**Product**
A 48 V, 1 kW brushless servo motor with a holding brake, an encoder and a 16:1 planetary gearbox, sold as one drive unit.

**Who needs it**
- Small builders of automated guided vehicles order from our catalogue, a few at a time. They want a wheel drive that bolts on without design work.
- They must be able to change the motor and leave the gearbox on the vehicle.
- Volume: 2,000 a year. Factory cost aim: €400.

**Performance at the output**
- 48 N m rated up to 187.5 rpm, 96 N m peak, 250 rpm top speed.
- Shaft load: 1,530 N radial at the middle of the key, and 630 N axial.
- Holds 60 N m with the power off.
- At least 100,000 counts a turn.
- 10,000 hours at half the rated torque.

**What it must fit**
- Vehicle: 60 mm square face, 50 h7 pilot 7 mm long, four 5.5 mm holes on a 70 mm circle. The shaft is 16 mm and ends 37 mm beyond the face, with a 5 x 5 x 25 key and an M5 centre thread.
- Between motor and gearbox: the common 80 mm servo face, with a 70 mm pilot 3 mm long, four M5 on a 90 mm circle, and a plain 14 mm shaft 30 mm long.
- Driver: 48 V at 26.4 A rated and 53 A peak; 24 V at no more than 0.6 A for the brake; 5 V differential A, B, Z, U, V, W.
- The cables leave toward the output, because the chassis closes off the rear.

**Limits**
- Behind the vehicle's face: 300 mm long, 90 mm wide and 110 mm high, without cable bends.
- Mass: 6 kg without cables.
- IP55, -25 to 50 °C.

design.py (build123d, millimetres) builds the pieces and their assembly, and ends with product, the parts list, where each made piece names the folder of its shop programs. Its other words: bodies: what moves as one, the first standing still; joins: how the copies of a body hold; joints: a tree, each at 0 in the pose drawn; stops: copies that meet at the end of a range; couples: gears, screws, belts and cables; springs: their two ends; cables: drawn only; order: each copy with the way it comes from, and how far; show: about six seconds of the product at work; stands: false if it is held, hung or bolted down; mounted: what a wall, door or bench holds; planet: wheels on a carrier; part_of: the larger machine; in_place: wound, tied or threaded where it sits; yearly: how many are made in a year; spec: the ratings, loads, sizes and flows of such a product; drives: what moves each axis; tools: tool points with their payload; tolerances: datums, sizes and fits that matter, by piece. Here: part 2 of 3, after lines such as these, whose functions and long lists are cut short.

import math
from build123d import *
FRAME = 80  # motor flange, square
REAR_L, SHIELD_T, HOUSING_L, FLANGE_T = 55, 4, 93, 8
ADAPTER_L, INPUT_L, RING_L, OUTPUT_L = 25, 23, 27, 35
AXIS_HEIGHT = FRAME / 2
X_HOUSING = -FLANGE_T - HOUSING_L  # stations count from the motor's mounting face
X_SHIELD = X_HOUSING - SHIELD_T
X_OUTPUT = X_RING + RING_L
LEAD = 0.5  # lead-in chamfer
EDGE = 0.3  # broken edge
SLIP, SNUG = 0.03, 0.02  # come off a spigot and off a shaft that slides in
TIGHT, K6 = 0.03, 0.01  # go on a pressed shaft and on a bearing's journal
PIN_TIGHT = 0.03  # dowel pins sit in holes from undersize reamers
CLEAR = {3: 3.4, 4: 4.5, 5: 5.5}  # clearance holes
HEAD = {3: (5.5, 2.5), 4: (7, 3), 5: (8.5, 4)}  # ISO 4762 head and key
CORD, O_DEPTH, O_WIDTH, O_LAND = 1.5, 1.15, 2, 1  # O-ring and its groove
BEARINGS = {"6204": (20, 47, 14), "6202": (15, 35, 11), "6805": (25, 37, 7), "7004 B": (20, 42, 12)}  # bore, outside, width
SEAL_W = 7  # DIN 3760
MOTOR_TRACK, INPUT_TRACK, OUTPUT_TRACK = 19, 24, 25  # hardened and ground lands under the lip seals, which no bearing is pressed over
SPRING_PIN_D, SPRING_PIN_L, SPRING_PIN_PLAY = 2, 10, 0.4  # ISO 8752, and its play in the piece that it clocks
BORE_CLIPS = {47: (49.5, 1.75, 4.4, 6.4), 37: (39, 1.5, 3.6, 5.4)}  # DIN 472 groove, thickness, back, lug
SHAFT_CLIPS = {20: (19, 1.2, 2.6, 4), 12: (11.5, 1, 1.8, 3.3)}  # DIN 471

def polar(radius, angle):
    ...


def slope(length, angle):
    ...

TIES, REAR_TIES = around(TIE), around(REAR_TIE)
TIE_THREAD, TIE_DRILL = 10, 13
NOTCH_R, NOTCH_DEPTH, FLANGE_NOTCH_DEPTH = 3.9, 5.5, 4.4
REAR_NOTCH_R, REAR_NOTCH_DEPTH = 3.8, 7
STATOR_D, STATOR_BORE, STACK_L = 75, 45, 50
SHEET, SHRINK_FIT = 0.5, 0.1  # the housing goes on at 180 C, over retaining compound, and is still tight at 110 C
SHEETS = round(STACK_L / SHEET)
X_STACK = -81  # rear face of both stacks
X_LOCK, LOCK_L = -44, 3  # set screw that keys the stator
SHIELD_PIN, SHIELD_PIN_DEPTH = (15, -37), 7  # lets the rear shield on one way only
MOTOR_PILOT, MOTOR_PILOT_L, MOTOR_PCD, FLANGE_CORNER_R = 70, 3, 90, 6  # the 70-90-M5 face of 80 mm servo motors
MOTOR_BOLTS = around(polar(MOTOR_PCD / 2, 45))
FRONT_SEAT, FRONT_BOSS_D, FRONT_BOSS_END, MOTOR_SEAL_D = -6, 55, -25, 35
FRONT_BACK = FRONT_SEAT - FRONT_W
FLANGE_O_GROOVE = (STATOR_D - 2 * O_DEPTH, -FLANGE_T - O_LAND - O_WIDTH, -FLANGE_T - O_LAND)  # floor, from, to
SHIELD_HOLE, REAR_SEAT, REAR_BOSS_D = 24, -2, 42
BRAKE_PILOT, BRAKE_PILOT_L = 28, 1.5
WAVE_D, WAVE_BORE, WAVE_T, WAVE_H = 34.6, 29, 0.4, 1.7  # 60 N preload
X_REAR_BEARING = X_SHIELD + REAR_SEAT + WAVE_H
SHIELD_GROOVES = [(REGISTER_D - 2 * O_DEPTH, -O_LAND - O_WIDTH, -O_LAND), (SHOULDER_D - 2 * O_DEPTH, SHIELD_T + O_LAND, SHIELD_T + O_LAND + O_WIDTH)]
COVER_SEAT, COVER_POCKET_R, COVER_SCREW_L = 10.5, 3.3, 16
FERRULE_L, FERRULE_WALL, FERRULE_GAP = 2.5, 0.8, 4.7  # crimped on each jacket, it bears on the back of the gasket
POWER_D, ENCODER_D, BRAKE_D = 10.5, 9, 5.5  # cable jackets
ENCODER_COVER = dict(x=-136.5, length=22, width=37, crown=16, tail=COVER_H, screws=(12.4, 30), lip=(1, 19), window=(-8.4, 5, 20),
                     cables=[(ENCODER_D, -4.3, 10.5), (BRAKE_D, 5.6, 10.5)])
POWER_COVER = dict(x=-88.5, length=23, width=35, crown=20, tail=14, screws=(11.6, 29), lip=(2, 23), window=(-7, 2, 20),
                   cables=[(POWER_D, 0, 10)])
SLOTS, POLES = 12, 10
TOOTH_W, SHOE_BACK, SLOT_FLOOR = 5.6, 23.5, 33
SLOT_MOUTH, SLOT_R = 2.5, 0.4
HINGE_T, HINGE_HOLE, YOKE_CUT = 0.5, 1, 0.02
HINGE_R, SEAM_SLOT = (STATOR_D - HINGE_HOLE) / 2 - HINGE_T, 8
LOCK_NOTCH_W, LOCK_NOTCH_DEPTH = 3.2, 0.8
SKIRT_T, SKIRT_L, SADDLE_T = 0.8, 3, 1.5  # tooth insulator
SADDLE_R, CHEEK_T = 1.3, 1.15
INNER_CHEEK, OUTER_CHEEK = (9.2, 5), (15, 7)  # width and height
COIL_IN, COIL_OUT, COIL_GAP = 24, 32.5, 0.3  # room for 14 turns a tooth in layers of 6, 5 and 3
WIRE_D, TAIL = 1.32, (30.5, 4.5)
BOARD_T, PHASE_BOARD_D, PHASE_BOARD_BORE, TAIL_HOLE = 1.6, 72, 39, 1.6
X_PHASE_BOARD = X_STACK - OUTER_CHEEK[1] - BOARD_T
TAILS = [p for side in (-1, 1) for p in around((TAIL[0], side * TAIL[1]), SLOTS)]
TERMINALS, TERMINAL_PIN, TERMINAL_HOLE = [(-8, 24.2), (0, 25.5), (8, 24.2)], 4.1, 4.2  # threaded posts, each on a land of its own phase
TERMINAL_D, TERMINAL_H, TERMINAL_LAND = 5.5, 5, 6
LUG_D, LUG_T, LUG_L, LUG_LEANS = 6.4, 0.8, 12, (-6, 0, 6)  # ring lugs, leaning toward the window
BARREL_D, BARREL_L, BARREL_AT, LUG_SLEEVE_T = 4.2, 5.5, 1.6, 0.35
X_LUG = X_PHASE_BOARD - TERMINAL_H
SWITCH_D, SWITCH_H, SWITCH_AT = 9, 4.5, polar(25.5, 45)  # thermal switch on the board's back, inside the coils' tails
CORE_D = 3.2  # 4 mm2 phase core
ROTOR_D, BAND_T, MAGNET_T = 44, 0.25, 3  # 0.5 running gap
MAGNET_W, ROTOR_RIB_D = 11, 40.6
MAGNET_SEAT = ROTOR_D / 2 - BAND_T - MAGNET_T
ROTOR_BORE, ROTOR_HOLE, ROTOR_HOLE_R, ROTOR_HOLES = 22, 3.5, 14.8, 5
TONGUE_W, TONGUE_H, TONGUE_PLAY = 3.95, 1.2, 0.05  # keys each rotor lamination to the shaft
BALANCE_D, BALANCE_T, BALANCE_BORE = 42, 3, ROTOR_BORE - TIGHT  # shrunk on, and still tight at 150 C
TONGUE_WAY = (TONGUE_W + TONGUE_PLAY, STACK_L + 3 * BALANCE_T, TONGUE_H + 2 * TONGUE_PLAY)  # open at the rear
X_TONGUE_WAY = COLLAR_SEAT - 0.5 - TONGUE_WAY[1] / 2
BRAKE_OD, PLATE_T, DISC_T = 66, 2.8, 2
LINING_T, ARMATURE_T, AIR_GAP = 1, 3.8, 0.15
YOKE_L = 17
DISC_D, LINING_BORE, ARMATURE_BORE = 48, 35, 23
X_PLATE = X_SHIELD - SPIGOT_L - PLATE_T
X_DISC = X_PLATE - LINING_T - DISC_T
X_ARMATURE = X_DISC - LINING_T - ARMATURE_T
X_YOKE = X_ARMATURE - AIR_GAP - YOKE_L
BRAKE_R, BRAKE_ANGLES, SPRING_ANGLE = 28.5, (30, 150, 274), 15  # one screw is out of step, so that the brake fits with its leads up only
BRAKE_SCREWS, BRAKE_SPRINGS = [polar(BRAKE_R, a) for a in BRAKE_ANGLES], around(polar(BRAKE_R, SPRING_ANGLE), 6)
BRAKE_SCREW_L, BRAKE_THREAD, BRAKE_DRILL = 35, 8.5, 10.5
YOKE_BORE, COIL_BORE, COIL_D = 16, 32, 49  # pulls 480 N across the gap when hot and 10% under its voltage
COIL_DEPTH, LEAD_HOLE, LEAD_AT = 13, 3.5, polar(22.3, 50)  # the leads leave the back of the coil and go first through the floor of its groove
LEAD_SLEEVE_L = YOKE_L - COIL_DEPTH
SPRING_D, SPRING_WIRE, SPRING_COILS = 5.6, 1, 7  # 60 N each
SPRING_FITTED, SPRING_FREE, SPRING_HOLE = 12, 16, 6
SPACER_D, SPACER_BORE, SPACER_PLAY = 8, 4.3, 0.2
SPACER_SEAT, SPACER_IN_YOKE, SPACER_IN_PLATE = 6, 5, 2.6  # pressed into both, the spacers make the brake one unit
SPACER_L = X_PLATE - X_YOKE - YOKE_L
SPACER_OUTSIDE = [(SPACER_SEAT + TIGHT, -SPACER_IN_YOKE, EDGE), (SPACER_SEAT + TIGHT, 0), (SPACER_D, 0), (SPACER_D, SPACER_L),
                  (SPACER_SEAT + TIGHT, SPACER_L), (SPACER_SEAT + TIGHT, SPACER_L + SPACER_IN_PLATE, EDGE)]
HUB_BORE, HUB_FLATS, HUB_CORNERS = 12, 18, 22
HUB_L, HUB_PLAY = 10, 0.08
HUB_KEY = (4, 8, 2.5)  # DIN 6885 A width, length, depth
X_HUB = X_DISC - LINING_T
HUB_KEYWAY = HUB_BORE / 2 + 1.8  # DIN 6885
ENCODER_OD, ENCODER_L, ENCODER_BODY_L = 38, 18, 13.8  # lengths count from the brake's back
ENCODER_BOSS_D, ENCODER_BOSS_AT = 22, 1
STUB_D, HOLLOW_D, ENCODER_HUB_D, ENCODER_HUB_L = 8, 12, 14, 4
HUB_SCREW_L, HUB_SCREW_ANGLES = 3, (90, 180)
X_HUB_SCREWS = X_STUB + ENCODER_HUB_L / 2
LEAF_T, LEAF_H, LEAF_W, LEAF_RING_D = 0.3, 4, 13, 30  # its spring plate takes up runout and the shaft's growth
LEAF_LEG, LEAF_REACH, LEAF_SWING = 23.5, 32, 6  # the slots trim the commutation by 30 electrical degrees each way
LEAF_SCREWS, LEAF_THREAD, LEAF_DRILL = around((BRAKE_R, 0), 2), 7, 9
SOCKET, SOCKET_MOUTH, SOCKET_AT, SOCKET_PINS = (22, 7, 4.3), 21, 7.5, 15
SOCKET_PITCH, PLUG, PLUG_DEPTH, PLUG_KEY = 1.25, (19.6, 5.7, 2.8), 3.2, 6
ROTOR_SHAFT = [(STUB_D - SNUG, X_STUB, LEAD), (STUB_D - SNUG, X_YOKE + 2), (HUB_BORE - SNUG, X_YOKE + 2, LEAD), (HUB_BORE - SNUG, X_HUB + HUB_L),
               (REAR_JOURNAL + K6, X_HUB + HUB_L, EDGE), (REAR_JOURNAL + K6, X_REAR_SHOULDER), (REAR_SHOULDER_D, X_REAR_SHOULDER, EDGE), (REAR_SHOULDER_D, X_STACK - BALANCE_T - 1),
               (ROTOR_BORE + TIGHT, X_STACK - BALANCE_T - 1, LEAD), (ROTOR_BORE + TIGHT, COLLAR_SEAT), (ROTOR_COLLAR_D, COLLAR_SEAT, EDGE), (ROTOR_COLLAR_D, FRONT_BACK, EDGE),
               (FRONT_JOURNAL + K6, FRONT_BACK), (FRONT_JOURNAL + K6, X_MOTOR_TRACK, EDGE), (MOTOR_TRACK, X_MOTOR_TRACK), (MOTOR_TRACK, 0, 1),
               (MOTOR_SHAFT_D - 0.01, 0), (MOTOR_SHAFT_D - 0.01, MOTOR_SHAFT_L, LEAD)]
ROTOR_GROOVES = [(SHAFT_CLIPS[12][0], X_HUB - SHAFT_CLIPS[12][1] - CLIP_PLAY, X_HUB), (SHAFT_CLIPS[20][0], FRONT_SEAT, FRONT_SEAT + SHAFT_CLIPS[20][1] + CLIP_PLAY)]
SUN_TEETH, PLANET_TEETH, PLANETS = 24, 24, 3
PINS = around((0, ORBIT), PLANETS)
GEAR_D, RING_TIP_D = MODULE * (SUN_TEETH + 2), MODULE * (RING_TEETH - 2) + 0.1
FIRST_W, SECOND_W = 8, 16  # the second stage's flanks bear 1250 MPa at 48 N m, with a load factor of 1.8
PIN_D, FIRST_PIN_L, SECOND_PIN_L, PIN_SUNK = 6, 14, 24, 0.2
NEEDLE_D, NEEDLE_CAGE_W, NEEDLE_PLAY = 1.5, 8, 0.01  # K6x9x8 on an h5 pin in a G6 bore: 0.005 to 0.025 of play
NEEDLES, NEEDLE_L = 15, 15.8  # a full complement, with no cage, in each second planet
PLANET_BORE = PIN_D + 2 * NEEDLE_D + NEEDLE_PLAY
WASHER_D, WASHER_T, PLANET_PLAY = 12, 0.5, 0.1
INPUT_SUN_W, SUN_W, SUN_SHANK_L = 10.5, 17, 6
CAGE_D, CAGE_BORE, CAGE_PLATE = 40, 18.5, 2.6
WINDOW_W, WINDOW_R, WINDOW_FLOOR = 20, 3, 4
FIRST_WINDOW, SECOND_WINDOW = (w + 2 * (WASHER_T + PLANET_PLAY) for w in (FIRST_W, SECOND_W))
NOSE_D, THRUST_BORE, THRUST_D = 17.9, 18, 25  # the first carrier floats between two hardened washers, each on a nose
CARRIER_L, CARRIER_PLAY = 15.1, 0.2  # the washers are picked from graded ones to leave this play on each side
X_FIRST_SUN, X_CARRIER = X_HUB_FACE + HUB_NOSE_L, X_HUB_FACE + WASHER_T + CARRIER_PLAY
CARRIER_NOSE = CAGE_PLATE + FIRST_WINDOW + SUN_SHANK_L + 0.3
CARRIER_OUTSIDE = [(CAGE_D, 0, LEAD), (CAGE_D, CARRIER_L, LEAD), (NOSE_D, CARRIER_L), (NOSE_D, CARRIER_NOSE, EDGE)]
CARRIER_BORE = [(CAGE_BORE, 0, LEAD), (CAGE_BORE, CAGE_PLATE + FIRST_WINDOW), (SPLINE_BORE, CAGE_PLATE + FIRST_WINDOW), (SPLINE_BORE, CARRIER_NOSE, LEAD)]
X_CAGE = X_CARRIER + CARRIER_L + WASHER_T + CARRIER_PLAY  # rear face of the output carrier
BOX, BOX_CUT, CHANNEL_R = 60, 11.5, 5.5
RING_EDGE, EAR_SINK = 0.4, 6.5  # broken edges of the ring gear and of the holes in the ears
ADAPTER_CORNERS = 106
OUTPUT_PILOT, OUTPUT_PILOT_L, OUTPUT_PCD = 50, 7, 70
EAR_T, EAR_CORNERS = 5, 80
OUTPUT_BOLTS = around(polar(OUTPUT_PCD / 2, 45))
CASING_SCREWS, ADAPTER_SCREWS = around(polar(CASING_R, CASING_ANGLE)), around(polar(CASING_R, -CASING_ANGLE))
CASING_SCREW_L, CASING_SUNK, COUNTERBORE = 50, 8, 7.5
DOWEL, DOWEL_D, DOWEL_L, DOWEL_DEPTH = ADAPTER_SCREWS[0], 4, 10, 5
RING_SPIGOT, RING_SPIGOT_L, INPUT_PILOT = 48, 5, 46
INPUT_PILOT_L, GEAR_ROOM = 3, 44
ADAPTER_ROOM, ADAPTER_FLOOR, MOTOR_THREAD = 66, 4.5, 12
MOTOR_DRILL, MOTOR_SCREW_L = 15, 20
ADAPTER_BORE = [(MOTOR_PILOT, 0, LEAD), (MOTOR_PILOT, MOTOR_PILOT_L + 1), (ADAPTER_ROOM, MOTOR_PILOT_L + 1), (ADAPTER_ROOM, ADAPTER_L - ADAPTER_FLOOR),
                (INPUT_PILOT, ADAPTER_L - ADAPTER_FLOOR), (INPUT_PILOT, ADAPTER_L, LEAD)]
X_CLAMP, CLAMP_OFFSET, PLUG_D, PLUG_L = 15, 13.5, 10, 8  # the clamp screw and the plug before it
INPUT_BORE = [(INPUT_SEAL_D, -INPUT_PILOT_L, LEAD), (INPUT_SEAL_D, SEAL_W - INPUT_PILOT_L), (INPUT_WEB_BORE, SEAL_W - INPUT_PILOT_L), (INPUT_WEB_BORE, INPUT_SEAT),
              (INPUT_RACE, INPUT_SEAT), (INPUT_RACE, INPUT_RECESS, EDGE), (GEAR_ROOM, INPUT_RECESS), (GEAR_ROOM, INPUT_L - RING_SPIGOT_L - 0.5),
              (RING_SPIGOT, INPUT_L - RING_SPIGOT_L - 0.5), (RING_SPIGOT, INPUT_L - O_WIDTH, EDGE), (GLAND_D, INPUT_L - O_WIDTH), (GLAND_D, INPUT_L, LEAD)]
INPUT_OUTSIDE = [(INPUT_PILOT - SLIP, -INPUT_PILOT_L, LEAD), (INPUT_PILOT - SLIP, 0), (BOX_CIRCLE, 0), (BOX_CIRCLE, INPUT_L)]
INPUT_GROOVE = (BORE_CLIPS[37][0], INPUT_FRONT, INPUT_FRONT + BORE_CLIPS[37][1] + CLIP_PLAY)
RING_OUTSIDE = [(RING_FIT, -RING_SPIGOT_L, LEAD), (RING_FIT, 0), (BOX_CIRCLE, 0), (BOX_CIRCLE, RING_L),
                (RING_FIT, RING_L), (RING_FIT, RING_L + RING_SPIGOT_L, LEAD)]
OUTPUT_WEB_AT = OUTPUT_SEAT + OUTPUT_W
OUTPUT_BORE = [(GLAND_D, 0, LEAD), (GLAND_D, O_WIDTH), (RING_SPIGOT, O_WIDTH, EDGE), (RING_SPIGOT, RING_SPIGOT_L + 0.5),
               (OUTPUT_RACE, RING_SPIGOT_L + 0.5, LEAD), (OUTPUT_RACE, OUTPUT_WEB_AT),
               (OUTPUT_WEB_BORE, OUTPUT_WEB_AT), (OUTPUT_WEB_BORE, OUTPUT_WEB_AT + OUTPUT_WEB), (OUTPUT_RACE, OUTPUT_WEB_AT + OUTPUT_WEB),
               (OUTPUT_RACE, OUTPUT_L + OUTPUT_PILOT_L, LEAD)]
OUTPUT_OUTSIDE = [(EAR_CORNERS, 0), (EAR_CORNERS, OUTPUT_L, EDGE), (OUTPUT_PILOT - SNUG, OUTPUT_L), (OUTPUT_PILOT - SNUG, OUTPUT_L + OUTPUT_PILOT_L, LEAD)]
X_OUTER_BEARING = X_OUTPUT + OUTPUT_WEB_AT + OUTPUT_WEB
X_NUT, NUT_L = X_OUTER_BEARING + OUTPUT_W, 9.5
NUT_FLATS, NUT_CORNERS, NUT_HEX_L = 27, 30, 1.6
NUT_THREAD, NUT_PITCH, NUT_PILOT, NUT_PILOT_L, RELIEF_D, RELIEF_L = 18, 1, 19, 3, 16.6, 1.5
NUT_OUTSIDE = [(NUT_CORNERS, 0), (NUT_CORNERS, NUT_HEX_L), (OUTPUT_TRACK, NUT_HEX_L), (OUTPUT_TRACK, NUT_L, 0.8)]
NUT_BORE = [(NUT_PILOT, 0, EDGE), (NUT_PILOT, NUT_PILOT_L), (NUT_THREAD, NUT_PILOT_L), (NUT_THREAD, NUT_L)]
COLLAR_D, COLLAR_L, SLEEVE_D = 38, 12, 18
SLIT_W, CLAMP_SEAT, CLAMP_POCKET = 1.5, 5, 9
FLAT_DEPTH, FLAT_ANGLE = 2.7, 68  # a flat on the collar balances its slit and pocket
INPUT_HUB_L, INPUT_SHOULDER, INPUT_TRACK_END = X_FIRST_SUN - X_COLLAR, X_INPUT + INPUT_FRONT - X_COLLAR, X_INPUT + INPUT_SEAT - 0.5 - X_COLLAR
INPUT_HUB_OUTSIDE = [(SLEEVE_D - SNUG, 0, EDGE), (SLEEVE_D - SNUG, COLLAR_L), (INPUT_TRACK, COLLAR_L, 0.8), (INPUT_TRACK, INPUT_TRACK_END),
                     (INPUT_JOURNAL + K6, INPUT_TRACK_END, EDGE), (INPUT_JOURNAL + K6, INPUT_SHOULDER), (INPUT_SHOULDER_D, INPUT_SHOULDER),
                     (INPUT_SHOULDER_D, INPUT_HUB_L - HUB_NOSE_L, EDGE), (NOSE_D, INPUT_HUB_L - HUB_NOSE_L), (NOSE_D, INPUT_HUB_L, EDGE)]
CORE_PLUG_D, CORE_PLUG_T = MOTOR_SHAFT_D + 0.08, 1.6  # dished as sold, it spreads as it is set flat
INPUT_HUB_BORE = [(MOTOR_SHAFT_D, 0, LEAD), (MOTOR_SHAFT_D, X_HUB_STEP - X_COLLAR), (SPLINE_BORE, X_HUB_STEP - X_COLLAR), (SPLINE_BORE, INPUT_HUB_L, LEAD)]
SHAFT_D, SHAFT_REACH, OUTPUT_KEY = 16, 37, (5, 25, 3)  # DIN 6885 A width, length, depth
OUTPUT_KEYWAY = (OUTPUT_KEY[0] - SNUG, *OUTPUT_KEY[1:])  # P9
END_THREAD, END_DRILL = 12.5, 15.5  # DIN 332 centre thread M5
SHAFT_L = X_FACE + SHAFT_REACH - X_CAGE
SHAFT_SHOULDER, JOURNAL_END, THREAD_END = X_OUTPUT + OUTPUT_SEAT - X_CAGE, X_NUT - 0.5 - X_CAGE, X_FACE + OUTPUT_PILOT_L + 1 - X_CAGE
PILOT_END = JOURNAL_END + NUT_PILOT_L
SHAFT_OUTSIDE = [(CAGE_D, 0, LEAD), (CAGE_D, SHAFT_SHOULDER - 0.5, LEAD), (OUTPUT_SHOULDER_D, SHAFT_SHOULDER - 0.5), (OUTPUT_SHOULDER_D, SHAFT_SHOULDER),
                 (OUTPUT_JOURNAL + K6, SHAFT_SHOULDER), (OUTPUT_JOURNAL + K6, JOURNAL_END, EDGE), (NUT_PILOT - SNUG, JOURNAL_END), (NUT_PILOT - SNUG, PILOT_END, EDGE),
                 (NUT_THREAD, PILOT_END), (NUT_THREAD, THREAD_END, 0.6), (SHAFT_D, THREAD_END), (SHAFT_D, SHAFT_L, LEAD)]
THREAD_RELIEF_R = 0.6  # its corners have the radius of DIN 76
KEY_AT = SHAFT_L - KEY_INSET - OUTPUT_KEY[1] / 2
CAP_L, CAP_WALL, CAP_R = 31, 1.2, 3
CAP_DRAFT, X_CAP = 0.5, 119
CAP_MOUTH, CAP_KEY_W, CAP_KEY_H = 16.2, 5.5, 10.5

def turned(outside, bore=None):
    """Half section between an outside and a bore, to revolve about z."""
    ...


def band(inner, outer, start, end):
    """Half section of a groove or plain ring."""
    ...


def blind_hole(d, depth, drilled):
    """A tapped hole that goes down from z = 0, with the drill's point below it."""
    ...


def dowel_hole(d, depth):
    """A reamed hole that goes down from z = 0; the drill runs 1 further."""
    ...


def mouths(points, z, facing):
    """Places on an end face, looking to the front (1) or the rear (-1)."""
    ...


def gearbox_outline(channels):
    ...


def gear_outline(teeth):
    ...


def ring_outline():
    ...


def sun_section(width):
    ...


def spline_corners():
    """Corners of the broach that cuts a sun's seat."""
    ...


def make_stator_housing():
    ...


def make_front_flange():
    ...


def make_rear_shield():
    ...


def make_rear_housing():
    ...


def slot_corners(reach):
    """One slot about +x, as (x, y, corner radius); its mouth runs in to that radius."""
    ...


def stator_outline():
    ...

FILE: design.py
def make_stator_lamination():
    corners = slot_corners(STATOR_BORE / 2 - 1)
    with BuildSketch() as slot:
        Polygon(*[c[:2] for c in corners], align=None)
        fillet([v for v in slot.vertices() if any(r and math.dist((x, y), (v.X, v.Y)) < 0.01 for x, y, r in corners)], SLOT_R)
    with BuildPart() as lamination:
        with BuildSketch():
            add(stator_outline())
            Circle(STATOR_BORE / 2, mode=Mode.SUBTRACT)
            with PolarLocations(0, SLOTS, 180 / SLOTS):
                add(slot.sketch, mode=Mode.SUBTRACT)
            with PolarLocations(HINGE_R, SLOTS, 180 / SLOTS):
                Circle(HINGE_HOLE / 2, mode=Mode.SUBTRACT)
                Rectangle(HINGE_R - SLOT_FLOOR, YOKE_CUT, align=(Align.MAX, Align.CENTER), mode=Mode.SUBTRACT)
            with PolarLocations(STATOR_D / 2, 1, (SEAM_SLOT + 0.5) * 360 / SLOTS):
                Rectangle(STATOR_D - 2 * HINGE_R, HINGE_HOLE, mode=Mode.SUBTRACT)
        extrude(amount=SHEET)
    return lamination.part


def make_tooth_insulator():
    """Sits on the end of a tooth: x runs outward from the inner cheek's face."""
    span, wide = COIL_OUT - COIL_IN, TOOTH_W + 2 * SKIRT_T
    with BuildPart() as insulator:
        with BuildSketch(Plane.YZ.offset(-0.2)) as saddle:
            with Locations((0, (SADDLE_T - SKIRT_L) / 2)):
                Rectangle(wide, SADDLE_T + SKIRT_L)
            fillet(saddle.vertices().group_by(Axis.Y)[-1], SADDLE_R)
            with Locations((0, -SKIRT_L / 2)):
                Rectangle(TOOTH_W, SKIRT_L, mode=Mode.SUBTRACT)
        extrude(amount=span + 0.3)
        for x, (width, height) in ((-CHEEK_T / 2, INNER_CHEEK), (span + CHEEK_T / 2, OUTER_CHEEK)):
            with BuildSketch():
                with Locations((x, 0)):
                    Rectangle(CHEEK_T, width)
            extrude(amount=height, taper=0.6)
    return insulator.part


def make_stator_coil():
    wide, long = TOOTH_W + 2 * SKIRT_T, STACK_L + 2 * SADDLE_T
    with BuildPart() as coil:
        for x in (COIL_IN, COIL_OUT):
            build = slope(x, 180 / SLOTS) - COIL_GAP - wide / 2
            with BuildSketch(Plane.YZ.offset(x)):
                with Locations((0, STACK_L / 2)):
                    RectangleRounded(wide + 2 * build, long + 2 * build, SADDLE_R + build)
        loft(ruled=True)
        with BuildSketch(Plane.YZ):
            with Locations((0, STACK_L / 2)):
                RectangleRounded(wide, long, SADDLE_R)
        extrude(amount=SLOT_FLOOR, mode=Mode.SUBTRACT)
        with BuildSketch(Plane.XY.offset(-SADDLE_T - 1)):
            with Locations((TAIL[0], TAIL[1]), (TAIL[0], -TAIL[1])):
                Circle(WIRE_D / 2)
        extrude(amount=SADDLE_T - OUTER_CHEEK[1] - BOARD_T)
    return coil.part


def make_phase_board():
    with BuildPart() as board:
        with BuildSketch():
            Circle(PHASE_BOARD_D / 2)
            Circle(PHASE_BOARD_BORE / 2, mode=Mode.SUBTRACT)
            with Locations(*TAILS):
                Circle(TAIL_HOLE / 2, mode=Mode.SUBTRACT)
            with Locations(*TERMINALS):
                Circle(TERMINAL_HOLE / 2, mode=Mode.SUBTRACT)
        extrude(amount=BOARD_T)
    return board.part


def make_phase_terminal():
    """Stands on the board's back at z = 0, with its spigot in the board."""
    with BuildPart() as terminal:
        revolve(turned([(TERMINAL_D, -TERMINAL_H, 0.2), (TERMINAL_D, 0), (TERMINAL_PIN, 0), (TERMINAL_PIN, BOARD_T, 0.2)], [(3, -TERMINAL_H), (3, BOARD_T)]), Axis.Z)
    return terminal.part


def make_phase_lug():
    """Lies on its post at z = 0; the core enters from +y."""
    with BuildPart() as lug:
        with BuildSketch():
            Circle(LUG_D / 2)
            Rectangle(CORE_D, LUG_L - BARREL_L + 0.5, align=(Align.CENTER, Align.MIN))
            Circle(3.2 / 2, mode=Mode.SUBTRACT)
        extrude(amount=-LUG_T)
        with BuildSketch(Plane((0, LUG_L, BARREL_AT), z_dir=(0, -1, 0))):
            Circle(BARREL_D / 2)
            Circle(CORE_D / 2, mode=Mode.SUBTRACT)
        extrude(amount=BARREL_L)
    return lug.part


def keyway(key, shaft_d, z):
    """A keyway with round ends on top of a shaft."""
    width, length, depth = key
    with BuildPart() as way:
        with BuildSketch(Plane((0, shaft_d / 2 - depth, z), x_dir=(0, 0, 1), z_dir=(0, 1, 0))):
            SlotOverall(length, width)
        extrude(amount=depth + 1)
    return way.part


def make_rotor_shaft():
    with BuildPart() as shaft:
        revolve(turned(ROTOR_SHAFT), Axis.Z)
        for floor, start, end in ROTOR_GROOVES:
            revolve(band(floor, floor + 2, start, end), Axis.Z, mode=Mode.SUBTRACT)
        add(keyway(HUB_KEY, HUB_BORE, X_HUB + HUB_L / 2), mode=Mode.SUBTRACT)
        add(keyway(TONGUE_WAY, ROTOR_BORE, X_TONGUE_WAY), mode=Mode.SUBTRACT)
    return shaft.part


def rotor_outline():
    with BuildSketch() as outline:
        Circle(ROTOR_RIB_D / 2)
        with PolarLocations(MAGNET_SEAT + MAGNET_T, POLES):
            Rectangle(2 * MAGNET_T, MAGNET_W + 0.1, mode=Mode.SUBTRACT)
    return outline.sketch


def rotor_bore():
    with BuildSketch() as bore:
        Circle(ROTOR_BORE / 2)
        with Locations((0, ROTOR_BORE / 2)):
            RectangleRounded(TONGUE_W, 2 * TONGUE_H, SLOT_R, mode=Mode.SUBTRACT)
    return bore.sketch


def make_rotor_lamination():
    with BuildPart() as lamination:
        with BuildSketch():
            add(rotor_outline())
            add(rotor_bore(), mode=Mode.SUBTRACT)
            with PolarLocations(ROTOR_HOLE_R, ROTOR_HOLES):
                Circle(ROTOR_HOLE / 2, mode=Mode.SUBTRACT)
        extrude(amount=SHEET)
    return lamination.part


def make_magnet():
    with BuildPart() as magnet:
        with BuildSketch():
            Circle(MAGNET_SEAT + MAGNET_T)
            with Locations((MAGNET_SEAT + MAGNET_T, 0)):
                Rectangle(2 * MAGNET_T, MAGNET_W, mode=Mode.INTERSECT)
        extrude(amount=STACK_L)
    return magnet.part


def ring(bore, outside, length, edge=0):
    """A plain ring from z = 0, with its edges broken if edge is given."""
    cut = (edge,) if edge else ()
    with BuildPart() as part:
        revolve(turned([(outside, 0, *cut), (outside, length, *cut)], [(bore, 0, *cut), (bore, length, *cut)]), Axis.Z)
    return part.part


def make_balance_ring():
    return ring(BALANCE_BORE, BALANCE_D, BALANCE_T, EDGE)


# ================================================================ brake
def brake_plate_blank():
    with BuildPart() as plate:
        with BuildSketch():
            Circle(BRAKE_OD / 2)
            Circle(BRAKE_PILOT / 2 + 0.15, mode=Mode.SUBTRACT)
        extrude(amount=PLATE_T)
    return plate.part


def make_brake_plate():
    with BuildPart() as plate:
        add(brake_plate_blank())
        with Locations(*BRAKE_SCREWS):
            Hole(SPACER_SEAT / 2)
    return plate.part


def make_brake_armature():
    with BuildPart() as armature:
        with BuildSketch() as flat:
            Circle(BRAKE_OD / 2)
            with Locations(*[Location(p, a) for p, a in zip(BRAKE_SCREWS, BRAKE_ANGLES)]):
                with Locations((SPACER_D / 2, 0)):
                    SlotCenterToCenter(SPACER_D, SPACER_D + SPACER_PLAY, mode=Mode.SUBTRACT)
            fillet([v for v in flat.vertices() if math.hypot(v.X, v.Y) > BRAKE_OD / 2 - 0.1 and abs(v.Y) > 0.1], 1)
            Circle(ARMATURE_BORE / 2, mode=Mode.SUBTRACT)
        extrude(amount=ARMATURE_T)
    return armature.part


def disc_square(play):
    with BuildSketch() as square:
        RectangleRounded(HUB_FLATS + play, HUB_FLATS + play, 2, rotation=45)
    return square.sketch


def make_brake_disc(play=HUB_PLAY):
    with BuildPart() as disc:
        with BuildSketch():
            Circle(DISC_D / 2)
            add(disc_square(play), mode=Mode.SUBTRACT)
        extrude(amount=DISC_T)
    return disc.part


def make_brake_hub():
    with BuildPart() as hub:
        add(ring(HUB_BORE, HUB_CORNERS, HUB_L, LEAD))
        Box(HUB_FLATS, HUB_FLATS, 2 * HUB_L, rotation=(0, 0, 45), mode=Mode.INTERSECT)
        Box(HUB_KEY[0], HUB_KEYWAY, 2 * HUB_L, align=(Align.CENTER, Align.MIN, Align.CENTER), mode=Mode.SUBTRACT)
    return hub.part


def make_brake_yoke():
    with BuildPart() as yoke:
        add(ring(YOKE_BORE, BRAKE_OD, YOKE_L, LEAD))
        revolve(band(COIL_BORE, COIL_D, YOKE_L - COIL_DEPTH, YOKE_L), Axis.Z, mode=Mode.SUBTRACT)
        with Locations(*mouths(BRAKE_SPRINGS, YOKE_L, 1)):
            Hole(SPRING_HOLE / 2, SPRING_FITTED - AIR_GAP)
        with Locations(*BRAKE_SCREWS):
            Hole(CLEAR[4] / 2)
        with Locations(*mouths(BRAKE_SCREWS, YOKE_L, 1)):
            add(dowel_hole(SPACER_SEAT, SPACER_IN_YOKE + 0.5), mode=Mode.SUBTRACT)
        with Locations(*mouths(LEAF_SCREWS, 0, -1)):
            add(blind_hole(3, LEAF_THREAD, LEAF_DRILL), mode=Mode.SUBTRACT)
        with Locations(LEAD_AT):
            Hole(LEAD_HOLE / 2)
    return yoke.part


def make_brake_spacer():
    with BuildPart() as spacer:
        revolve(turned(SPACER_OUTSIDE, [(SPACER_BORE, SPACER_OUTSIDE[0][1]), (SPACER_BORE, SPACER_OUTSIDE[-1][1])]), Axis.Z)
    return spacer.part


def make_brake_spring():
    return ring(SPRING_D - 2 * SPRING_WIRE, SPRING_D, SPRING_FITTED)


# ================================================================ encoder
def make_encoder_body():
    """Faces the brake's back, which is z = 0; the slot in its socket takes the plug's key."""
    with BuildPart() as body:
        revolve(turned([(ENCODER_OD, -ENCODER_BODY_L, LEAD), (ENCODER_OD, -LEAF_H - LEAF_T), (ENCODER_BOSS_D, -LEAF_H - LEAF_T), (ENCODER_BOSS_D, -ENCODER_BOSS_AT, EDGE)],
                       [(HOLLOW_D + 0.1, -ENCODER_BODY_L), (HOLLOW_D + 0.1, -ENCODER_BOSS_AT)]), Axis.Z)
        with Locations((0, SOCKET_MOUTH, -SOCKET_AT)):
            Box(*SOCKET, align=(Align.CENTER, Align.MAX, Align.CENTER))
            Box(PLUG[0], PLUG_DEPTH, PLUG[2], align=(Align.CENTER, Align.MAX, Align.CENTER), mode=Mode.SUBTRACT)
            Box(PLUG_KEY, PLUG_DEPTH, SOCKET[2] / 2, align=(Align.CENTER, Align.MAX, Align.MAX), mode=Mode.SUBTRACT)
    return body.part


def make_encoder_shaft():
    hub = ENCODER_HUB_L - ENCODER_L
    with BuildPart() as shaft:
        revolve(turned([(ENCODER_HUB_D, -ENCODER_L, 0.2), (ENCODER_HUB_D, hub), (HOLLOW_D, hub), (HOLLOW_D, -ENCODER_BOSS_AT)],
                       [(STUB_D, -ENCODER_L), (STUB_D, -ENCODER_BOSS_AT, EDGE)]), Axis.Z)
        with Locations(*[Plane((*polar(ENCODER_HUB_D / 2, a), X_HUB_SCREWS - X_YOKE), z_dir=(*polar(1, a), 0)) for a in HUB_SCREW_ANGLES]):
            Hole(3 / 2, ENCODER_HUB_D / 2 - 2)
    return shaft.part


def make_encoder_spring_plate():
    """A ring on the encoder's face with two bent legs, whose slotted feet lie on the brake's back."""
    with BuildPart() as plate:
        with BuildSketch(Plane.XY.offset(-LEAF_H)):
            Circle(LEAF_RING_D / 2)
            Rectangle(2 * LEAF_LEG, LEAF_W)
            Circle(ENCODER_BOSS_D / 2, mode=Mode.SUBTRACT)
        extrude(amount=-LEAF_T)
        with BuildSketch():
            with PolarLocations(LEAF_LEG - LEAF_T / 2, 2):
                Rectangle(LEAF_T, LEAF_W)
        extrude(amount=-LEAF_H)
        with BuildSketch():
            with PolarLocations((LEAF_LEG + LEAF_REACH) / 2, 2):
                Rectangle(LEAF_REACH - LEAF_LEG, LEAF_W)
            with PolarLocations(0, 2):
                SlotArc(Edge.make_circle(BRAKE_R, start_angle=-LEAF_SWING, end_angle=LEAF_SWING), 3.2, mode=Mode.SUBTRACT)
        extrude(amount=-LEAF_T)
    return plate.part


def make_encoder_plug():
    """The socket's mouth is at y = 0."""
    with BuildPart() as plug:
        with Locations((0, -PLUG_DEPTH, 0)):
            Box(PLUG[0] + TIGHT, *PLUG[1:], align=(Align.CENTER, Align.MIN, Align.CENTER))
            Box(PLUG_KEY - 0.2, PLUG[1] - 1, SOCKET[2] / 2, align=(Align.CENTER, Align.MIN, Align.MAX))
    return plug.part


# ================================================================ gearbox
def make_adapter():
    with BuildPart() as adapter:
        with BuildSketch():
            Rectangle(FRAME, FRAME)
        extrude(amount=ADAPTER_L)
        revolve(turned([(ADAPTER_CORNERS, 0), (ADAPTER_CORNERS, ADAPTER_L, LEAD)], ADAPTER_BORE), Axis.Z, mode=Mode.INTERSECT)
        with Locations(*mouths(MOTOR_BOLTS, 0, -1)):
            add(blind_hole(5, MOTOR_THREAD, MOTOR_DRILL), mode=Mode.SUBTRACT)
        with Locations(*mouths(ADAPTER_SCREWS, ADAPTER_L, 1)):
            Hole(CLEAR[4] / 2, ADAPTER_FLOOR)
        with Locations(Plane((-FRAME / 2, -CLAMP_OFFSET, X_CLAMP), z_dir=(-1, 0, 0))):
            CounterSinkHole(PLUG_D / 2, PLUG_D / 2 + 0.75, 17, 90)
    return adapter.part


def make_input_housing():
    with BuildPart() as housing:
        with BuildSketch(Plane.XY.offset(-INPUT_PILOT_L)):
            add(gearbox_outline(channels=False))
        extrude(amount=INPUT_L + INPUT_PILOT_L)
        revolve(turned(INPUT_OUTSIDE, INPUT_BORE), Axis.Z, mode=Mode.INTERSECT)
        revolve(band(30, *INPUT_GROOVE), Axis.Z, mode=Mode.SUBTRACT)
        with Locations(*mouths(CASING_SCREWS, 0, -1)):
            CounterBoreHole(CLEAR[4] / 2, COUNTERBORE / 2, CASING_SUNK, INPUT_L)
        with Locations(*mouths(ADAPTER_SCREWS, 0, -1)):
            add(blind_hole(4, TIE_THREAD, TIE_DRILL), mode=Mode.SUBTRACT)
    return housing.part


def make_ring_gear():
    with BuildPart() as gear:
        with BuildSketch(Plane.XY.offset(-RING_SPIGOT_L)):
            add(gearbox_outline(channels=True))
        extrude(amount=RING_L + 2 * RING_SPIGOT_L)
        revolve(turned(RING_OUTSIDE), Axis.Z, mode=Mode.INTERSECT)
        chamfer([e for f in gear.faces().filter_by(Axis.Z).sort_by(Axis.Z)[1:3] for e in f.outer_wire().edges()], RING_EDGE)
        with Locations(*CASING_SCREWS):
            Hole(CLEAR[4] / 2)
        with Locations((*DOWEL, RING_L)):
            add(dowel_hole(DOWEL_D + SLIP, DOWEL_DEPTH + 1), mode=Mode.SUBTRACT)
        with BuildSketch(Plane.XY.offset(-RING_SPIGOT_L)):
            add(ring_outline())
        extrude(amount=RING_L + 2 * RING_SPIGOT_L, mode=Mode.SUBTRACT)
    return gear.part


def make_output_housing():
    with BuildPart() as housing:
        extrude(gearbox_outline(channels=True), amount=OUTPUT_L - EAR_T)
        with BuildSketch(Plane.XY.offset(OUTPUT_L - EAR_T)):
            Rectangle(BOX, BOX)
        extrude(amount=EAR_T + OUTPUT_PILOT_L)
        revolve(turned(OUTPUT_OUTSIDE, OUTPUT_BORE), Axis.Z, mode=Mode.INTERSECT)
        with Locations(*mouths(OUTPUT_BOLTS, OUTPUT_L - EAR_T, -1)):
            CounterSinkHole(CLEAR[5] / 2, EAR_SINK / 2, EAR_T, 90)
        with Locations(*mouths(CASING_SCREWS, 0, -1)):
            add(blind_hole(4, TIE_THREAD, TIE_DRILL), mode=Mode.SUBTRACT)
        with Locations(*mouths([DOWEL], 0, -1)):
            add(dowel_hole(DOWEL_D - PIN_TIGHT, DOWEL_DEPTH), mode=Mode.SUBTRACT)
    return housing.part


def make_input_hub():
    with BuildPart() as hub:
        revolve(turned(INPUT_HUB_OUTSIDE, INPUT_HUB_BORE), Axis.Z)
        Box(SLIT_W, 2 * SLEEVE_D, COLLAR_L - LEAD, align=(Align.CENTER, Align.CENTER, Align.MIN), mode=Mode.SUBTRACT)
        with Locations(Plane((0, SLEEVE_D / 2, COLLAR_L / 2), z_dir=(0, 1, 0))):
            Hole((SPRING_PIN_D + SPRING_PIN_PLAY) / 2, SLEEVE_D / 4)
        with BuildSketch():
            Polygon(*spline_corners(), align=None)
        extrude(amount=INPUT_HUB_L, mode=Mode.SUBTRACT)
    return hub.part


def make_clamp_collar():
    with BuildPart() as collar:
        add(ring(SLEEVE_D, COLLAR_D, COLLAR_L, LEAD))
        Box(SLIT_W, COLLAR_D, 2 * COLLAR_L, align=(Align.CENTER, Align.MAX, Align.CENTER), mode=Mode.SUBTRACT)
        with BuildSketch(Plane.YZ.offset(-CLAMP_SEAT)):
            with Locations((-CLAMP_OFFSET - CLAMP_POCKET / 2, COLLAR_L / 2)):
                SlotCenterToCenter(CLAMP_POCKET, CLAMP_POCKET)
        extrude(amount=-COLLAR_D / 2, mode=Mode.SUBTRACT)
        for d, start, end in ((CLEAR[5], -CLAMP_SEAT, 0), (5, 0, COLLAR_D / 2)):
            with BuildSketch(Plane.YZ.offset(start)):
                with Locations((-CLAMP_OFFSET, COLLAR_L / 2)):
                    Circle(d / 2)
            extrude(amount=end - start, mode=Mode.SUBTRACT)
        with Locations(Plane((0, COLLAR_D / 2, COLLAR_L / 2), z_dir=(0, 1, 0))):
            Hole(SPRING_PIN_D / 2, COLLAR_D / 2)
        with PolarLocations(COLLAR_D / 2, 1, FLAT_ANGLE):
            Box(2 * FLAT_DEPTH, COLLAR_D, 2 * COLLAR_L, mode=Mode.SUBTRACT)
    return collar.part


def sun(width):
    with BuildPart() as gear:
        with BuildSketch(Plane.XY.offset(-SUN_SHANK_L)):
            add(gear_outline(SUN_TEETH))
        extrude(amount=SUN_SHANK_L + width)
        revolve(turned([(d + 0.02 * (d == GEAR_D), *rest) for d, *rest in sun_section(width)]), Axis.Z, mode=Mode.INTERSECT)
    return gear.part


def make_input_sun():
    return sun(INPUT_SUN_W)


def make_sun_gear():
    return sun(SUN_W)

def planet(width):
    with BuildPart() as gear:
        extrude(gear_outline(PLANET_TEETH), amount=width)
        revolve(turned([(2 * GEAR_D, 0), (2 * GEAR_D, width)], [(PLANET_BORE, 0, EDGE), (PLANET_BORE, width, EDGE)]), Axis.Z, mode=Mode.INTERSECT)
    return gear.part


def make_first_planet():
    return planet(FIRST_W)


def make_second_planet():
    return planet(SECOND_W)


def planet_room(window, pin_depth):
    """A window and a pin hole of a carrier, on +y."""
    with BuildPart() as room:
        with BuildSketch(Plane((0, WINDOW_FLOOR, CAGE_PLATE + window / 2), x_dir=(1, 0, 0), z_dir=(0, 1, 0))):
            RectangleRounded(WINDOW_W, window, WINDOW_R)
        extrude(amount=CAGE_D / 2)
        with Locations(PINS[0]):
            Cylinder((PIN_D - PIN_TIGHT) / 2, pin_depth, align=(Align.CENTER, Align.CENTER, Align.MIN))
    return room.part


def make_first_carrier():
    with BuildPart() as carrier:
        revolve(turned(CARRIER_OUTSIDE, CARRIER_BORE), Axis.Z)
        with PolarLocations(0, PLANETS):
            add(planet_room(FIRST_WINDOW, CARRIER_L), mode=Mode.SUBTRACT)
        with BuildSketch():
            Polygon(*spline_corners(), align=None)
        extrude(amount=CARRIER_NOSE, mode=Mode.SUBTRACT)
    return carrier.part


def make_output_shaft():
    with BuildPart() as shaft:
        room = CAGE_PLATE + SECOND_WINDOW
        revolve(turned(SHAFT_OUTSIDE, [(CAGE_BORE, 0, LEAD), (CAGE_BORE, room), (0, room), (0, SHAFT_L)]), Axis.Z)
        with BuildSketch(Plane.XZ):
            with Locations((RELIEF_D / 2, PILOT_END)):
                RectangleRounded(NUT_PILOT - RELIEF_D, RELIEF_L, THREAD_RELIEF_R, align=Align.MIN)
        revolve(axis=Axis.Z, mode=Mode.SUBTRACT)
        with PolarLocations(0, PLANETS):
            add(planet_room(SECOND_WINDOW, SHAFT_SHOULDER), mode=Mode.SUBTRACT)
        add(keyway(OUTPUT_KEYWAY, SHAFT_D, KEY_AT), mode=Mode.SUBTRACT)
        with Locations((0, 0, SHAFT_L)):
            add(blind_hole(5, END_THREAD, END_DRILL), mode=Mode.SUBTRACT)
    return shaft.part


def make_bearing_nut():
    """Clamps the output bearings; the seal runs on its sleeve."""
    with BuildPart() as nut:
        with BuildSketch():
            RegularPolygon(NUT_FLATS / 2, 6, major_radius=False)
        extrude(amount=NUT_L)
        revolve(turned(NUT_OUTSIDE, NUT_BORE), Axis.Z, mode=Mode.INTERSECT)
    return nut.part


def cap_body(wall):
    """The shipping cap's outside, or with no wall the room for shaft and key."""
    length = CAP_L - CAP_WALL + wall
    with BuildPart() as body:
        with BuildSketch():
            Circle(CAP_MOUTH / 2 + wall)
        extrude(amount=length, taper=CAP_DRAFT)
        fillet(body.edges().sort_by(Axis.Z)[-1], CAP_R - CAP_WALL + wall)
        with BuildPart() as hood:
            with BuildSketch():
                RectangleRounded(CAP_KEY_W + 2 * wall, CAP_KEY_H + wall, 0.4 + wall, align=(Align.CENTER, Align.MIN))
            extrude(amount=length - 1.5, taper=CAP_DRAFT)
            fillet(hood.faces().sort_by(Axis.Z)[-1].edges(), 0.1 + wall)
    return body.part


def make_shaft_cap():
    with BuildPart() as cap:
        add(cap_body(CAP_WALL))
        add(cap_body(0), mode=Mode.SUBTRACT)
    return cap.part


# ================================================================ bought parts
def cap_screw(d, length):
    head, key = HEAD[d]
    with BuildPart() as screw:
        revolve(turned([(d, -length, 0.12 * d), (d, 0), (head, 0), (head, d, 0.1 * d)]), Axis.Z)
        with BuildSketch(Plane.XY.offset(d)):
            RegularPolygon(key / 2, 6, major_radius=False)
        extrude(amount=-0.55 * d, mode=Mode.SUBTRACT)
    return screw.part


def set_screw(d, length):
    with BuildPart() as screw:
        revolve(turned([(d, -length, 0.1 * d), (d, 0)]), Axis.Z)
        with BuildSketch():
            RegularPolygon(d / 4, 6, major_radius=False)
        extrude(amount=-0.39 * length, mode=Mode.SUBTRACT)
    return screw.part


def make_spring_pin():
    with BuildPart() as pin:
        revolve(turned([(SPRING_PIN_D, 0, 0.2), (SPRING_PIN_D, SPRING_PIN_L, 0.2)], [(0.6 * SPRING_PIN_D, 0), (0.6 * SPRING_PIN_D, SPRING_PIN_L)]), Axis.Z)
        Box(0.24, SPRING_PIN_D, SPRING_PIN_L, align=(Align.CENTER, Align.MAX, Align.MIN), mode=Mode.SUBTRACT)
    return pin.part


def bearing_ring(name, outer, lean=0):
    """With lean it is an angular contact bearing, and its outer ring takes thrust on the face at z = 0."""
    bore, outside, width = BEARINGS[name]
    split, ball = bore + 0.32 * (outside - bore) + 2 * lean, 0.13 * (outside - bore)
    if outer:
        section = turned([(outside, 0, LEAD), (outside, width, LEAD)], [(split + 0.4 - lean, 0), (split + 0.4 + lean, width)])
    else:
        section = turned([(split - lean, 0), (split + lean, width)], [(bore, 0, LEAD), (bore, width, LEAD)])
    with BuildPart() as part:
        revolve(section, Axis.Z)
        with Locations((0, 0, width / 2)):
            Torus(split / 2 + 0.5 * ball, ball + 0.01 * (not outer), mode=Mode.ADD if outer else Mode.SUBTRACT)
    return part.part


def lip_seal(shaft, bore):
    """DIN 3760 A: the air side lies on z = 0."""
    high = bore - shaft  # case and lip are drawn as fitted, without their oversize
    case = [(0.93, 0), (1, 0.1), (1, 0.9), (0.93, 1), (0.76, 1), (0.72, 0.95), (0.72, 0.28)]
    lip = [(0.22, 0), (0.205, 0.28), (0, 0.72), (0.23, 0.95), (0.3, 0.95), (0.36, 0.88), (0.41, 0.66), (0.3, 0.56), (0.25, 0.42), (0.3, 0.28)]
    with BuildPart() as seal:
        revolve(turned([(shaft + a * high, b * SEAL_W) for a, b in case], [(shaft + 2 * a * SEAL_W, b * SEAL_W) for a, b in lip]), Axis.Z)
    return seal.part


def o_ring(bore):
    with BuildPart() as part:
        Torus((bore + CORD) / 2, CORD / 2)
    return part.part


def bore_clip(bore):
    groove, thick, back, lug = BORE_CLIPS[bore]
    with BuildPart() as clip:
        with BuildSketch():
            Circle(groove / 2)
            with Locations((0, -0.2 * back)):
                Circle(groove / 2 - 0.8 * back, mode=Mode.SUBTRACT)
            with Locations((0, -groove / 2)):
                Rectangle(16, 2 * lug)
                Rectangle(7, 3 * lug, mode=Mode.SUBTRACT)
            Circle(groove / 2, mode=Mode.INTERSECT)
            with Locations((-5.7, lug - 1.9 - groove / 2), (5.7, lug - 1.9 - groove / 2)):
                Circle(1.1, mode=Mode.SUBTRACT)
        extrude(amount=thick)
    return clip.part


def shaft_clip(shaft):
    groove, thick, back, lug = SHAFT_CLIPS[shaft]
    with BuildPart() as clip:
        with BuildSketch():
            with Locations((0, 0.2 * back)):
                Circle(groove / 2 + 0.8 * back)
            Rectangle(2.8 * lug, groove, align=(Align.CENTER, Align.MAX))
            Circle(groove / 2 + lug, mode=Mode.INTERSECT)
            Circle(groove / 2, mode=Mode.SUBTRACT)
            Rectangle(0.9 * lug, 2 * groove, align=(Align.CENTER, Align.MAX), mode=Mode.SUBTRACT)
            with Locations(*[(side * 0.93 * lug, -math.sqrt((groove / 2 + lug / 2) ** 2 - (0.93 * lug) ** 2)) for side in (-1, 1)]):
                Circle(lug / 4, mode=Mode.SUBTRACT)
        extrude(amount=thick)
    return clip.part


def make_wave_washer():
    wave = (WAVE_H - WAVE_T) / 2
    rims = [Edge.make_spline([(*polar(d / 2, a), wave + wave * math.cos(math.radians(3 * a))) for a in range(0, 360, 10)], periodic=True) for d in (WAVE_BORE, WAVE_D)]
    with BuildPart() as washer:
        extrude(Face.make_surface_from_curves(*rims), amount=WAVE_T, dir=(0, 0, 1))
    return washer.part


def make_spring_washer():
    with BuildPart() as washer:
        add(ring(5.1, 9.2, LOCK_WASHER_T))
        with Locations(Location((4, 0, LOCK_WASHER_T / 2), (30, 0, 0))):
            Box(4, 0.3, 5, mode=Mode.SUBTRACT)
    return washer.part


def parallel_key(key):
    width, length, _ = key
    with BuildPart() as part:
        with BuildSketch():
            SlotOverall(length, width)
        extrude(amount=width)
        chamfer(part.edges().group_by(Axis.Z)[0] + part.edges().group_by(Axis.Z)[-1], EDGE)
    return part.part


def dowel_pin(d, length):
    with BuildPart() as pin:
        revolve(turned([(d, 0, 0.08 * d), (d, length, 0.08 * d)]), Axis.Z)
    return pin.part


def make_core_plug():
    with BuildPart() as plug:
        revolve(turned([(CORE_PLUG_D, -CORE_PLUG_T), (CORE_PLUG_D, 0, EDGE)]), Axis.Z)
    return plug.part


def make_thermal_switch():
    """Lies on the phase board's back at z = 0."""
    with BuildPart() as switch:
        revolve(turned([(SWITCH_D, -SWITCH_H, EDGE), (SWITCH_D, 0)]), Axis.Z)
    return switch.part


def make_needle_cage():
    middle = (PIN_D + PLANET_BORE) / 2
    with BuildPart() as cage:
        revolve(band(middle - 0.8, middle + 0.8, 0.1, NEEDLE_CAGE_W - 0.1), Axis.Z)
        with Locations((0, 0, NEEDLE_CAGE_W / 2)):
            with PolarLocations(middle / 2, 10):
                Cylinder(NEEDLE_D / 2, NEEDLE_CAGE_W - 1.6)
    return cage.part


def make_needle_set():
    middle = (PIN_D + PLANET_BORE) / 2
    with BuildPart() as needles:
        with BuildSketch():
            Circle(middle / 2 + 0.2)
            Circle(middle / 2 - 0.2, mode=Mode.SUBTRACT)
            with PolarLocations(middle / 2, NEEDLES):
                Circle(NEEDLE_D / 2)
        extrude(amount=NEEDLE_L)
    return needles.part


def ferrule(cable):
    return ring(cable, cable + 2 * FERRULE_WALL, FERRULE_L)


def cable_plug(cable, length, width, height):
    """A keyed plug that lies on z = 0; its cable enters along +x."""
    with BuildPart() as plug:
        with BuildSketch(Plane.YZ):
            with Locations((0, height / 2)):
                RectangleRounded(width, height, height / 4)
        extrude(amount=0.7 * length)
        with BuildSketch(Plane.YZ.offset(0.7 * length)):
            with Locations((0, height / 2)):
                Trapezoid(0.8 * width, 0.6 * height, 78)
        extrude(amount=0.3 * length)
        with Locations(Plane((length, 0, height / 2), x_dir=(0, 1, 0), z_dir=(1, 0, 0))):
            Box(0.6 * width, 0.4 * height, 0.5 * length, mode=Mode.SUBTRACT)
        with Locations(Plane((0, 0, height / 2), z_dir=(-1, 0, 0))):
            Hole(cable / 2, 4)
    return plug.part


def make_cable_flag():
    with BuildPart() as flag:
        add(ring(BRAKE_D, BRAKE_D + 0.6, FLAG_WRAP))
        with BuildSketch(Plane((0, BRAKE_D / 2 + 0.1, 0), x_dir=(0, 0, 1), z_dir=(0, 1, 0))):
            Polygon((FLAG_WRAP - 4, -1), (FLAG_WRAP + 7, -7), (FLAG_WRAP + FLAG_L, -7), (FLAG_WRAP + FLAG_L - 10, 2.5), (FLAG_WRAP - 4, 2.5), align=None)
        extrude(amount=0.3)
    return flag.part


# ================================================================ places
LOCK_WASHER_T, FLAT_WASHER_T = 1.2, 1  # DIN 127 and ISO 7089
FLAG_WRAP, FLAG_L, SLEEVE_L, SLEEVE_WALL = 15, 28, 15, 1
CUFF_L, CUFF_WALL = 4, 0.6  # the short sleeve on the encoder cable
FLOOR_PLUGS = {"power": (POWER_D, 34, 24, 13), "encoder": (ENCODER_D, 44, 33, 15), "brake": (BRAKE_D, 24, 11, 9)}
AXIS = Location(Plane((0, 0, AXIS_HEIGHT), x_dir=(0, 1, 0), z_dir=(1, 0, 0)))


def at(x, point=(0, 0), turn=0, flip=False):
    """A place at station x, off the axis by point, turned about the axis; flip makes the piece face the rear."""
    return AXIS * Rot(0, 0, turn) * Pos(*point, x) * Rot(180 * flip, 0, 0)


def spot(x, point=(0, 0), turn=0):
    return [round(v, 3) for v in at(x, point, turn).position]


def on_top(cover, x=0, y=0, z=0):
    return [cover["x"] + x, y, FRAME + z]


def along(start, end):
    """z runs from start to end, and y is as upright as it can be."""
    way = Vector(*end) - Vector(*start)
    return Location(Plane(start, x_dir=Vector(0, 0, 1).cross(way), z_dir=way))


KEY_UP = Location(Plane((0, 0, 0), x_dir=(0, 0, 1), z_dir=(0, 1, 0)))
X_FIRST_PLANET, X_SECOND_PLANET = (x + CAGE_PLATE + PLANET_PLAY + WASHER_T for x in (X_CARRIER, X_CAGE))
X_SOCKET = X_YOKE - SOCKET_AT
LUGS = [at(X_LUG, p) * Rot(0, 0, lean) for p, lean in zip(TERMINALS, LUG_LEANS)]
ENCODER_EXIT, BRAKE_EXIT = (on_top(ENCODER_COVER, ENCODER_COVER["length"] / 2 + 1, y, z) for _, y, z in ENCODER_COVER["cables"])
POWER_EXIT = on_top(POWER_COVER, POWER_COVER["length"] / 2, *POWER_COVER["cables"][0][1:])
SLEEVE_END, CUFF_END = [BRAKE_EXIT[0] + SLEEVE_L, *BRAKE_EXIT[1:]], [ENCODER_EXIT[0] + CUFF_L, *ENCODER_EXIT[1:]]
ENCODER_START, BRAKE_START, POWER_START = (on_top(cover, cover["length"] / 2 - FERRULE_GAP - FERRULE_L, y, z) for cover in (ENCODER_COVER, POWER_COVER) for _, y, z in cover["cables"])
FLAG_START, FLAG_END = [41, -76, 34], [54, -86, 28]
POWER_END, ENCODER_END, BRAKE_END = [290, -167, 6.5], [295, -90, 7.5], [295, -42, 4.5]  # where the cables enter their plugs

if __name__ == "__main__":
    stator_sheet, rotor_sheet, insulator, coil, magnet = make_stator_lamination(), make_rotor_lamination(), make_tooth_insulator(), make_stator_coil(), make_magnet()
    short_m4, cover_m3, short_m3, spring_pin = cap_screw(4, 12), cap_screw(3, COVER_SCREW_L), cap_screw(3, 5), make_spring_pin()
    first_planet, second_planet, thrust_washer = make_first_planet(), make_second_planet(), ring(PIN_D + 0.06, WASHER_D, WASHER_T)
    needle_cage, needle_set, carrier_washer = make_needle_cage(), make_needle_set(), ring(THRUST_BORE, THRUST_D, WASHER_T)
    back_to_back = [at(X_OUTPUT + OUTPUT_WEB_AT, flip=True), at(X_OUTER_BEARING)]
    washers_end = -FLANGE_T - FLAT_WASHER_T - LOCK_WASHER_T
    assembly = Compound(children=[
        at(X_HOUSING) * make_stator_housing(),  # Stator housing-1
        at(0) * make_front_flange(),  # Front flange-1
        at(X_SHIELD) * make_rear_shield(),  # Rear shield-1
        at(X_SHIELD) * make_rear_housing(),  # Rear housing-1
        at(FLANGE_O_GROOVE[1] + O_WIDTH / 2) * o_ring(72.5),  # Flange O-ring-1
        at(X_SHIELD + SHIELD_GROOVES[1][1] + O_WIDTH / 2) * o_ring(71.5),  # Shield O-ring-1
        at(X_SHIELD + SHIELD_GROOVES[0][1] + O_WIDTH / 2) * o_ring(69.5),  # Rear O-ring-1
        *[at(-FLANGE_NOTCH_DEPTH, p) * short_m4 for p in TIES],  # Tie screw with thread lock
        *[at(X_SHIELD, p, flip=True) * short_m4 for p in TIES],  # Tie screw with thread lock
        *[at(X_SHIELD - REAR_L + REAR_NOTCH_DEPTH, p, flip=True) * cap_screw(4, 60) for p in REAR_TIES],  # Rear housing screw
        Pos(X_LOCK, 0, AXIS_HEIGHT + STATOR_D / 2 - LOCK_NOTCH_DEPTH + LOCK_L) * set_screw(3, LOCK_L),  # Stator set screw with thread sealant-1
        *[at(X_STACK + k * SHEET) * stator_sheet for k in range(SHEETS)],  # Stator lamination
        *[at(X_STACK + STACK_L, (COIL_IN, 0), k * 360 / SLOTS) * insulator for k in range(SLOTS)],  # Tooth insulator
        *[at(X_STACK, (COIL_IN, 0), k * 360 / SLOTS, flip=True) * insulator for k in range(SLOTS)],  # Tooth insulator
        *[at(X_STACK, turn=k * 360 / SLOTS) * coil for k in range(SLOTS)],  # Stator coil
        at(X_PHASE_BOARD) * make_phase_board(),  # Phase board-1
        *[at(X_PHASE_BOARD, p) * make_phase_terminal() for p in TERMINALS],  # Phase terminal
        at(X_PHASE_BOARD, SWITCH_AT) * make_thermal_switch(),  # Thermal switch-1
        *[place * make_phase_lug() for place in LUGS],  # Phase lug
        *[place * Location((0, LUG_L - BARREL_L + 0.5, BARREL_AT), (-90, 0, 0)) * ring(BARREL_D, BARREL_D + 2 * LUG_SLEEVE_T, BARREL_L + 0.5) for place in LUGS],  # Lug sleeve
        *[at(X_LUG - LUG_T, p, flip=True) * short_m3 for p in TERMINALS],  # Terminal screw with thread lock
        at(X_HOUSING + SHIELD_PIN_DEPTH - SPRING_PIN_L, SHIELD_PIN) * spring_pin,  # Spring pin-1
        at(0) * make_rotor_shaft(),  # Rotor shaft-1
        *[at(X_STACK + STACK_L - (k + 1) * SHEET) * rotor_sheet for k in range(SHEETS)],  # Rotor lamination
        *[at(x) * make_balance_ring() for x in (X_STACK + STACK_L, X_STACK - BALANCE_T)],  # Balance ring
        *[at(X_STACK, turn=k * 360 / POLES) * magnet for k in range(POLES)],  # Rotor magnet
        at(X_STACK) * ring(ROTOR_D - 2 * BAND_T, ROTOR_D, STACK_L),  # Magnet banding-1
        at(FRONT_BACK) * bearing_ring("6204", outer=True),  # Front bearing outer ring-1
        at(FRONT_BACK) * bearing_ring("6204", outer=False),  # Front bearing inner ring-1
        at(FRONT_BACK - BORE_CLIPS[47][1]) * bore_clip(47),  # Front bearing circlip-1
        at(FRONT_SEAT) * shaft_clip(20),  # Shaft circlip-1
        at(MOTOR_PILOT_L, flip=True) * lip_seal(MOTOR_TRACK, MOTOR_SEAL_D),  # Motor shaft seal-1
        at(X_REAR_BEARING) * bearing_ring("6202", outer=True),  # Rear bearing outer ring-1
        at(X_REAR_BEARING) * bearing_ring("6202", outer=False),  # Rear bearing inner ring-1
        at(X_SHIELD + REAR_SEAT) * make_wave_washer(),  # Wave washer-1
        at(X_HUB + HUB_L / 2, (0, HUB_BORE / 2 - HUB_KEY[2])) * KEY_UP * parallel_key(HUB_KEY),  # Brake key-1
        at(X_HUB) * make_brake_hub(),  # Brake hub-1
        at(X_HUB - SHAFT_CLIPS[12][1]) * shaft_clip(12),  # Brake hub circlip-1
        at(X_PLATE) * make_brake_plate(),  # Brake plate-1
        at(X_DISC) * make_brake_disc(),  # Brake disc-1
        *[at(x) * ring(LINING_BORE, DISC_D, LINING_T) for x in (X_DISC + DISC_T, X_DISC - LINING_T)],  # Brake lining
        at(X_ARMATURE) * make_brake_armature(),  # Brake armature-1
        at(X_YOKE) * make_brake_yoke(),  # Brake yoke-1
        at(X_YOKE + YOKE_L - COIL_DEPTH) * ring(COIL_BORE + 0.2, COIL_D - 0.2, COIL_DEPTH - 0.5, LEAD),  # Brake coil-1
        at(X_YOKE, LEAD_AT) * ring(LEAD_HOLE - 0.8, LEAD_HOLE, LEAD_SLEEVE_L),  # Brake lead sleeve-1
        *[at(X_ARMATURE - SPRING_FITTED, p) * make_brake_spring() for p in BRAKE_SPRINGS],  # Brake spring
        *[at(X_PLATE - SPACER_L, p) * make_brake_spacer() for p in BRAKE_SCREWS],  # Brake spacer
        *[at(X_YOKE, p, flip=True) * cap_screw(4, BRAKE_SCREW_L) for p in BRAKE_SCREWS],  # Brake screw with thread lock
        at(X_YOKE) * make_encoder_body(),  # Encoder body-1
        at(X_YOKE) * make_encoder_shaft(),  # Encoder shaft-1
        at(X_YOKE) * make_encoder_spring_plate(),  # Encoder spring plate-1
        *[at(X_YOKE - LEAF_T, p, flip=True) * short_m3 for p in LEAF_SCREWS],  # Encoder screw with thread lock
        *[at(X_HUB_SCREWS, ((STUB_D - SNUG) / 2 + HUB_SCREW_L, 0), a) * Rot(0, 90, 0) * set_screw(3, HUB_SCREW_L) for a in HUB_SCREW_ANGLES],  # Encoder hub screw with thread lock
        at(X_SOCKET, (0, SOCKET_MOUTH)) * make_encoder_plug(),  # Encoder plug-1
        along(ENCODER_START, ENCODER_EXIT) * ferrule(ENCODER_D),  # Encoder ferrule-1
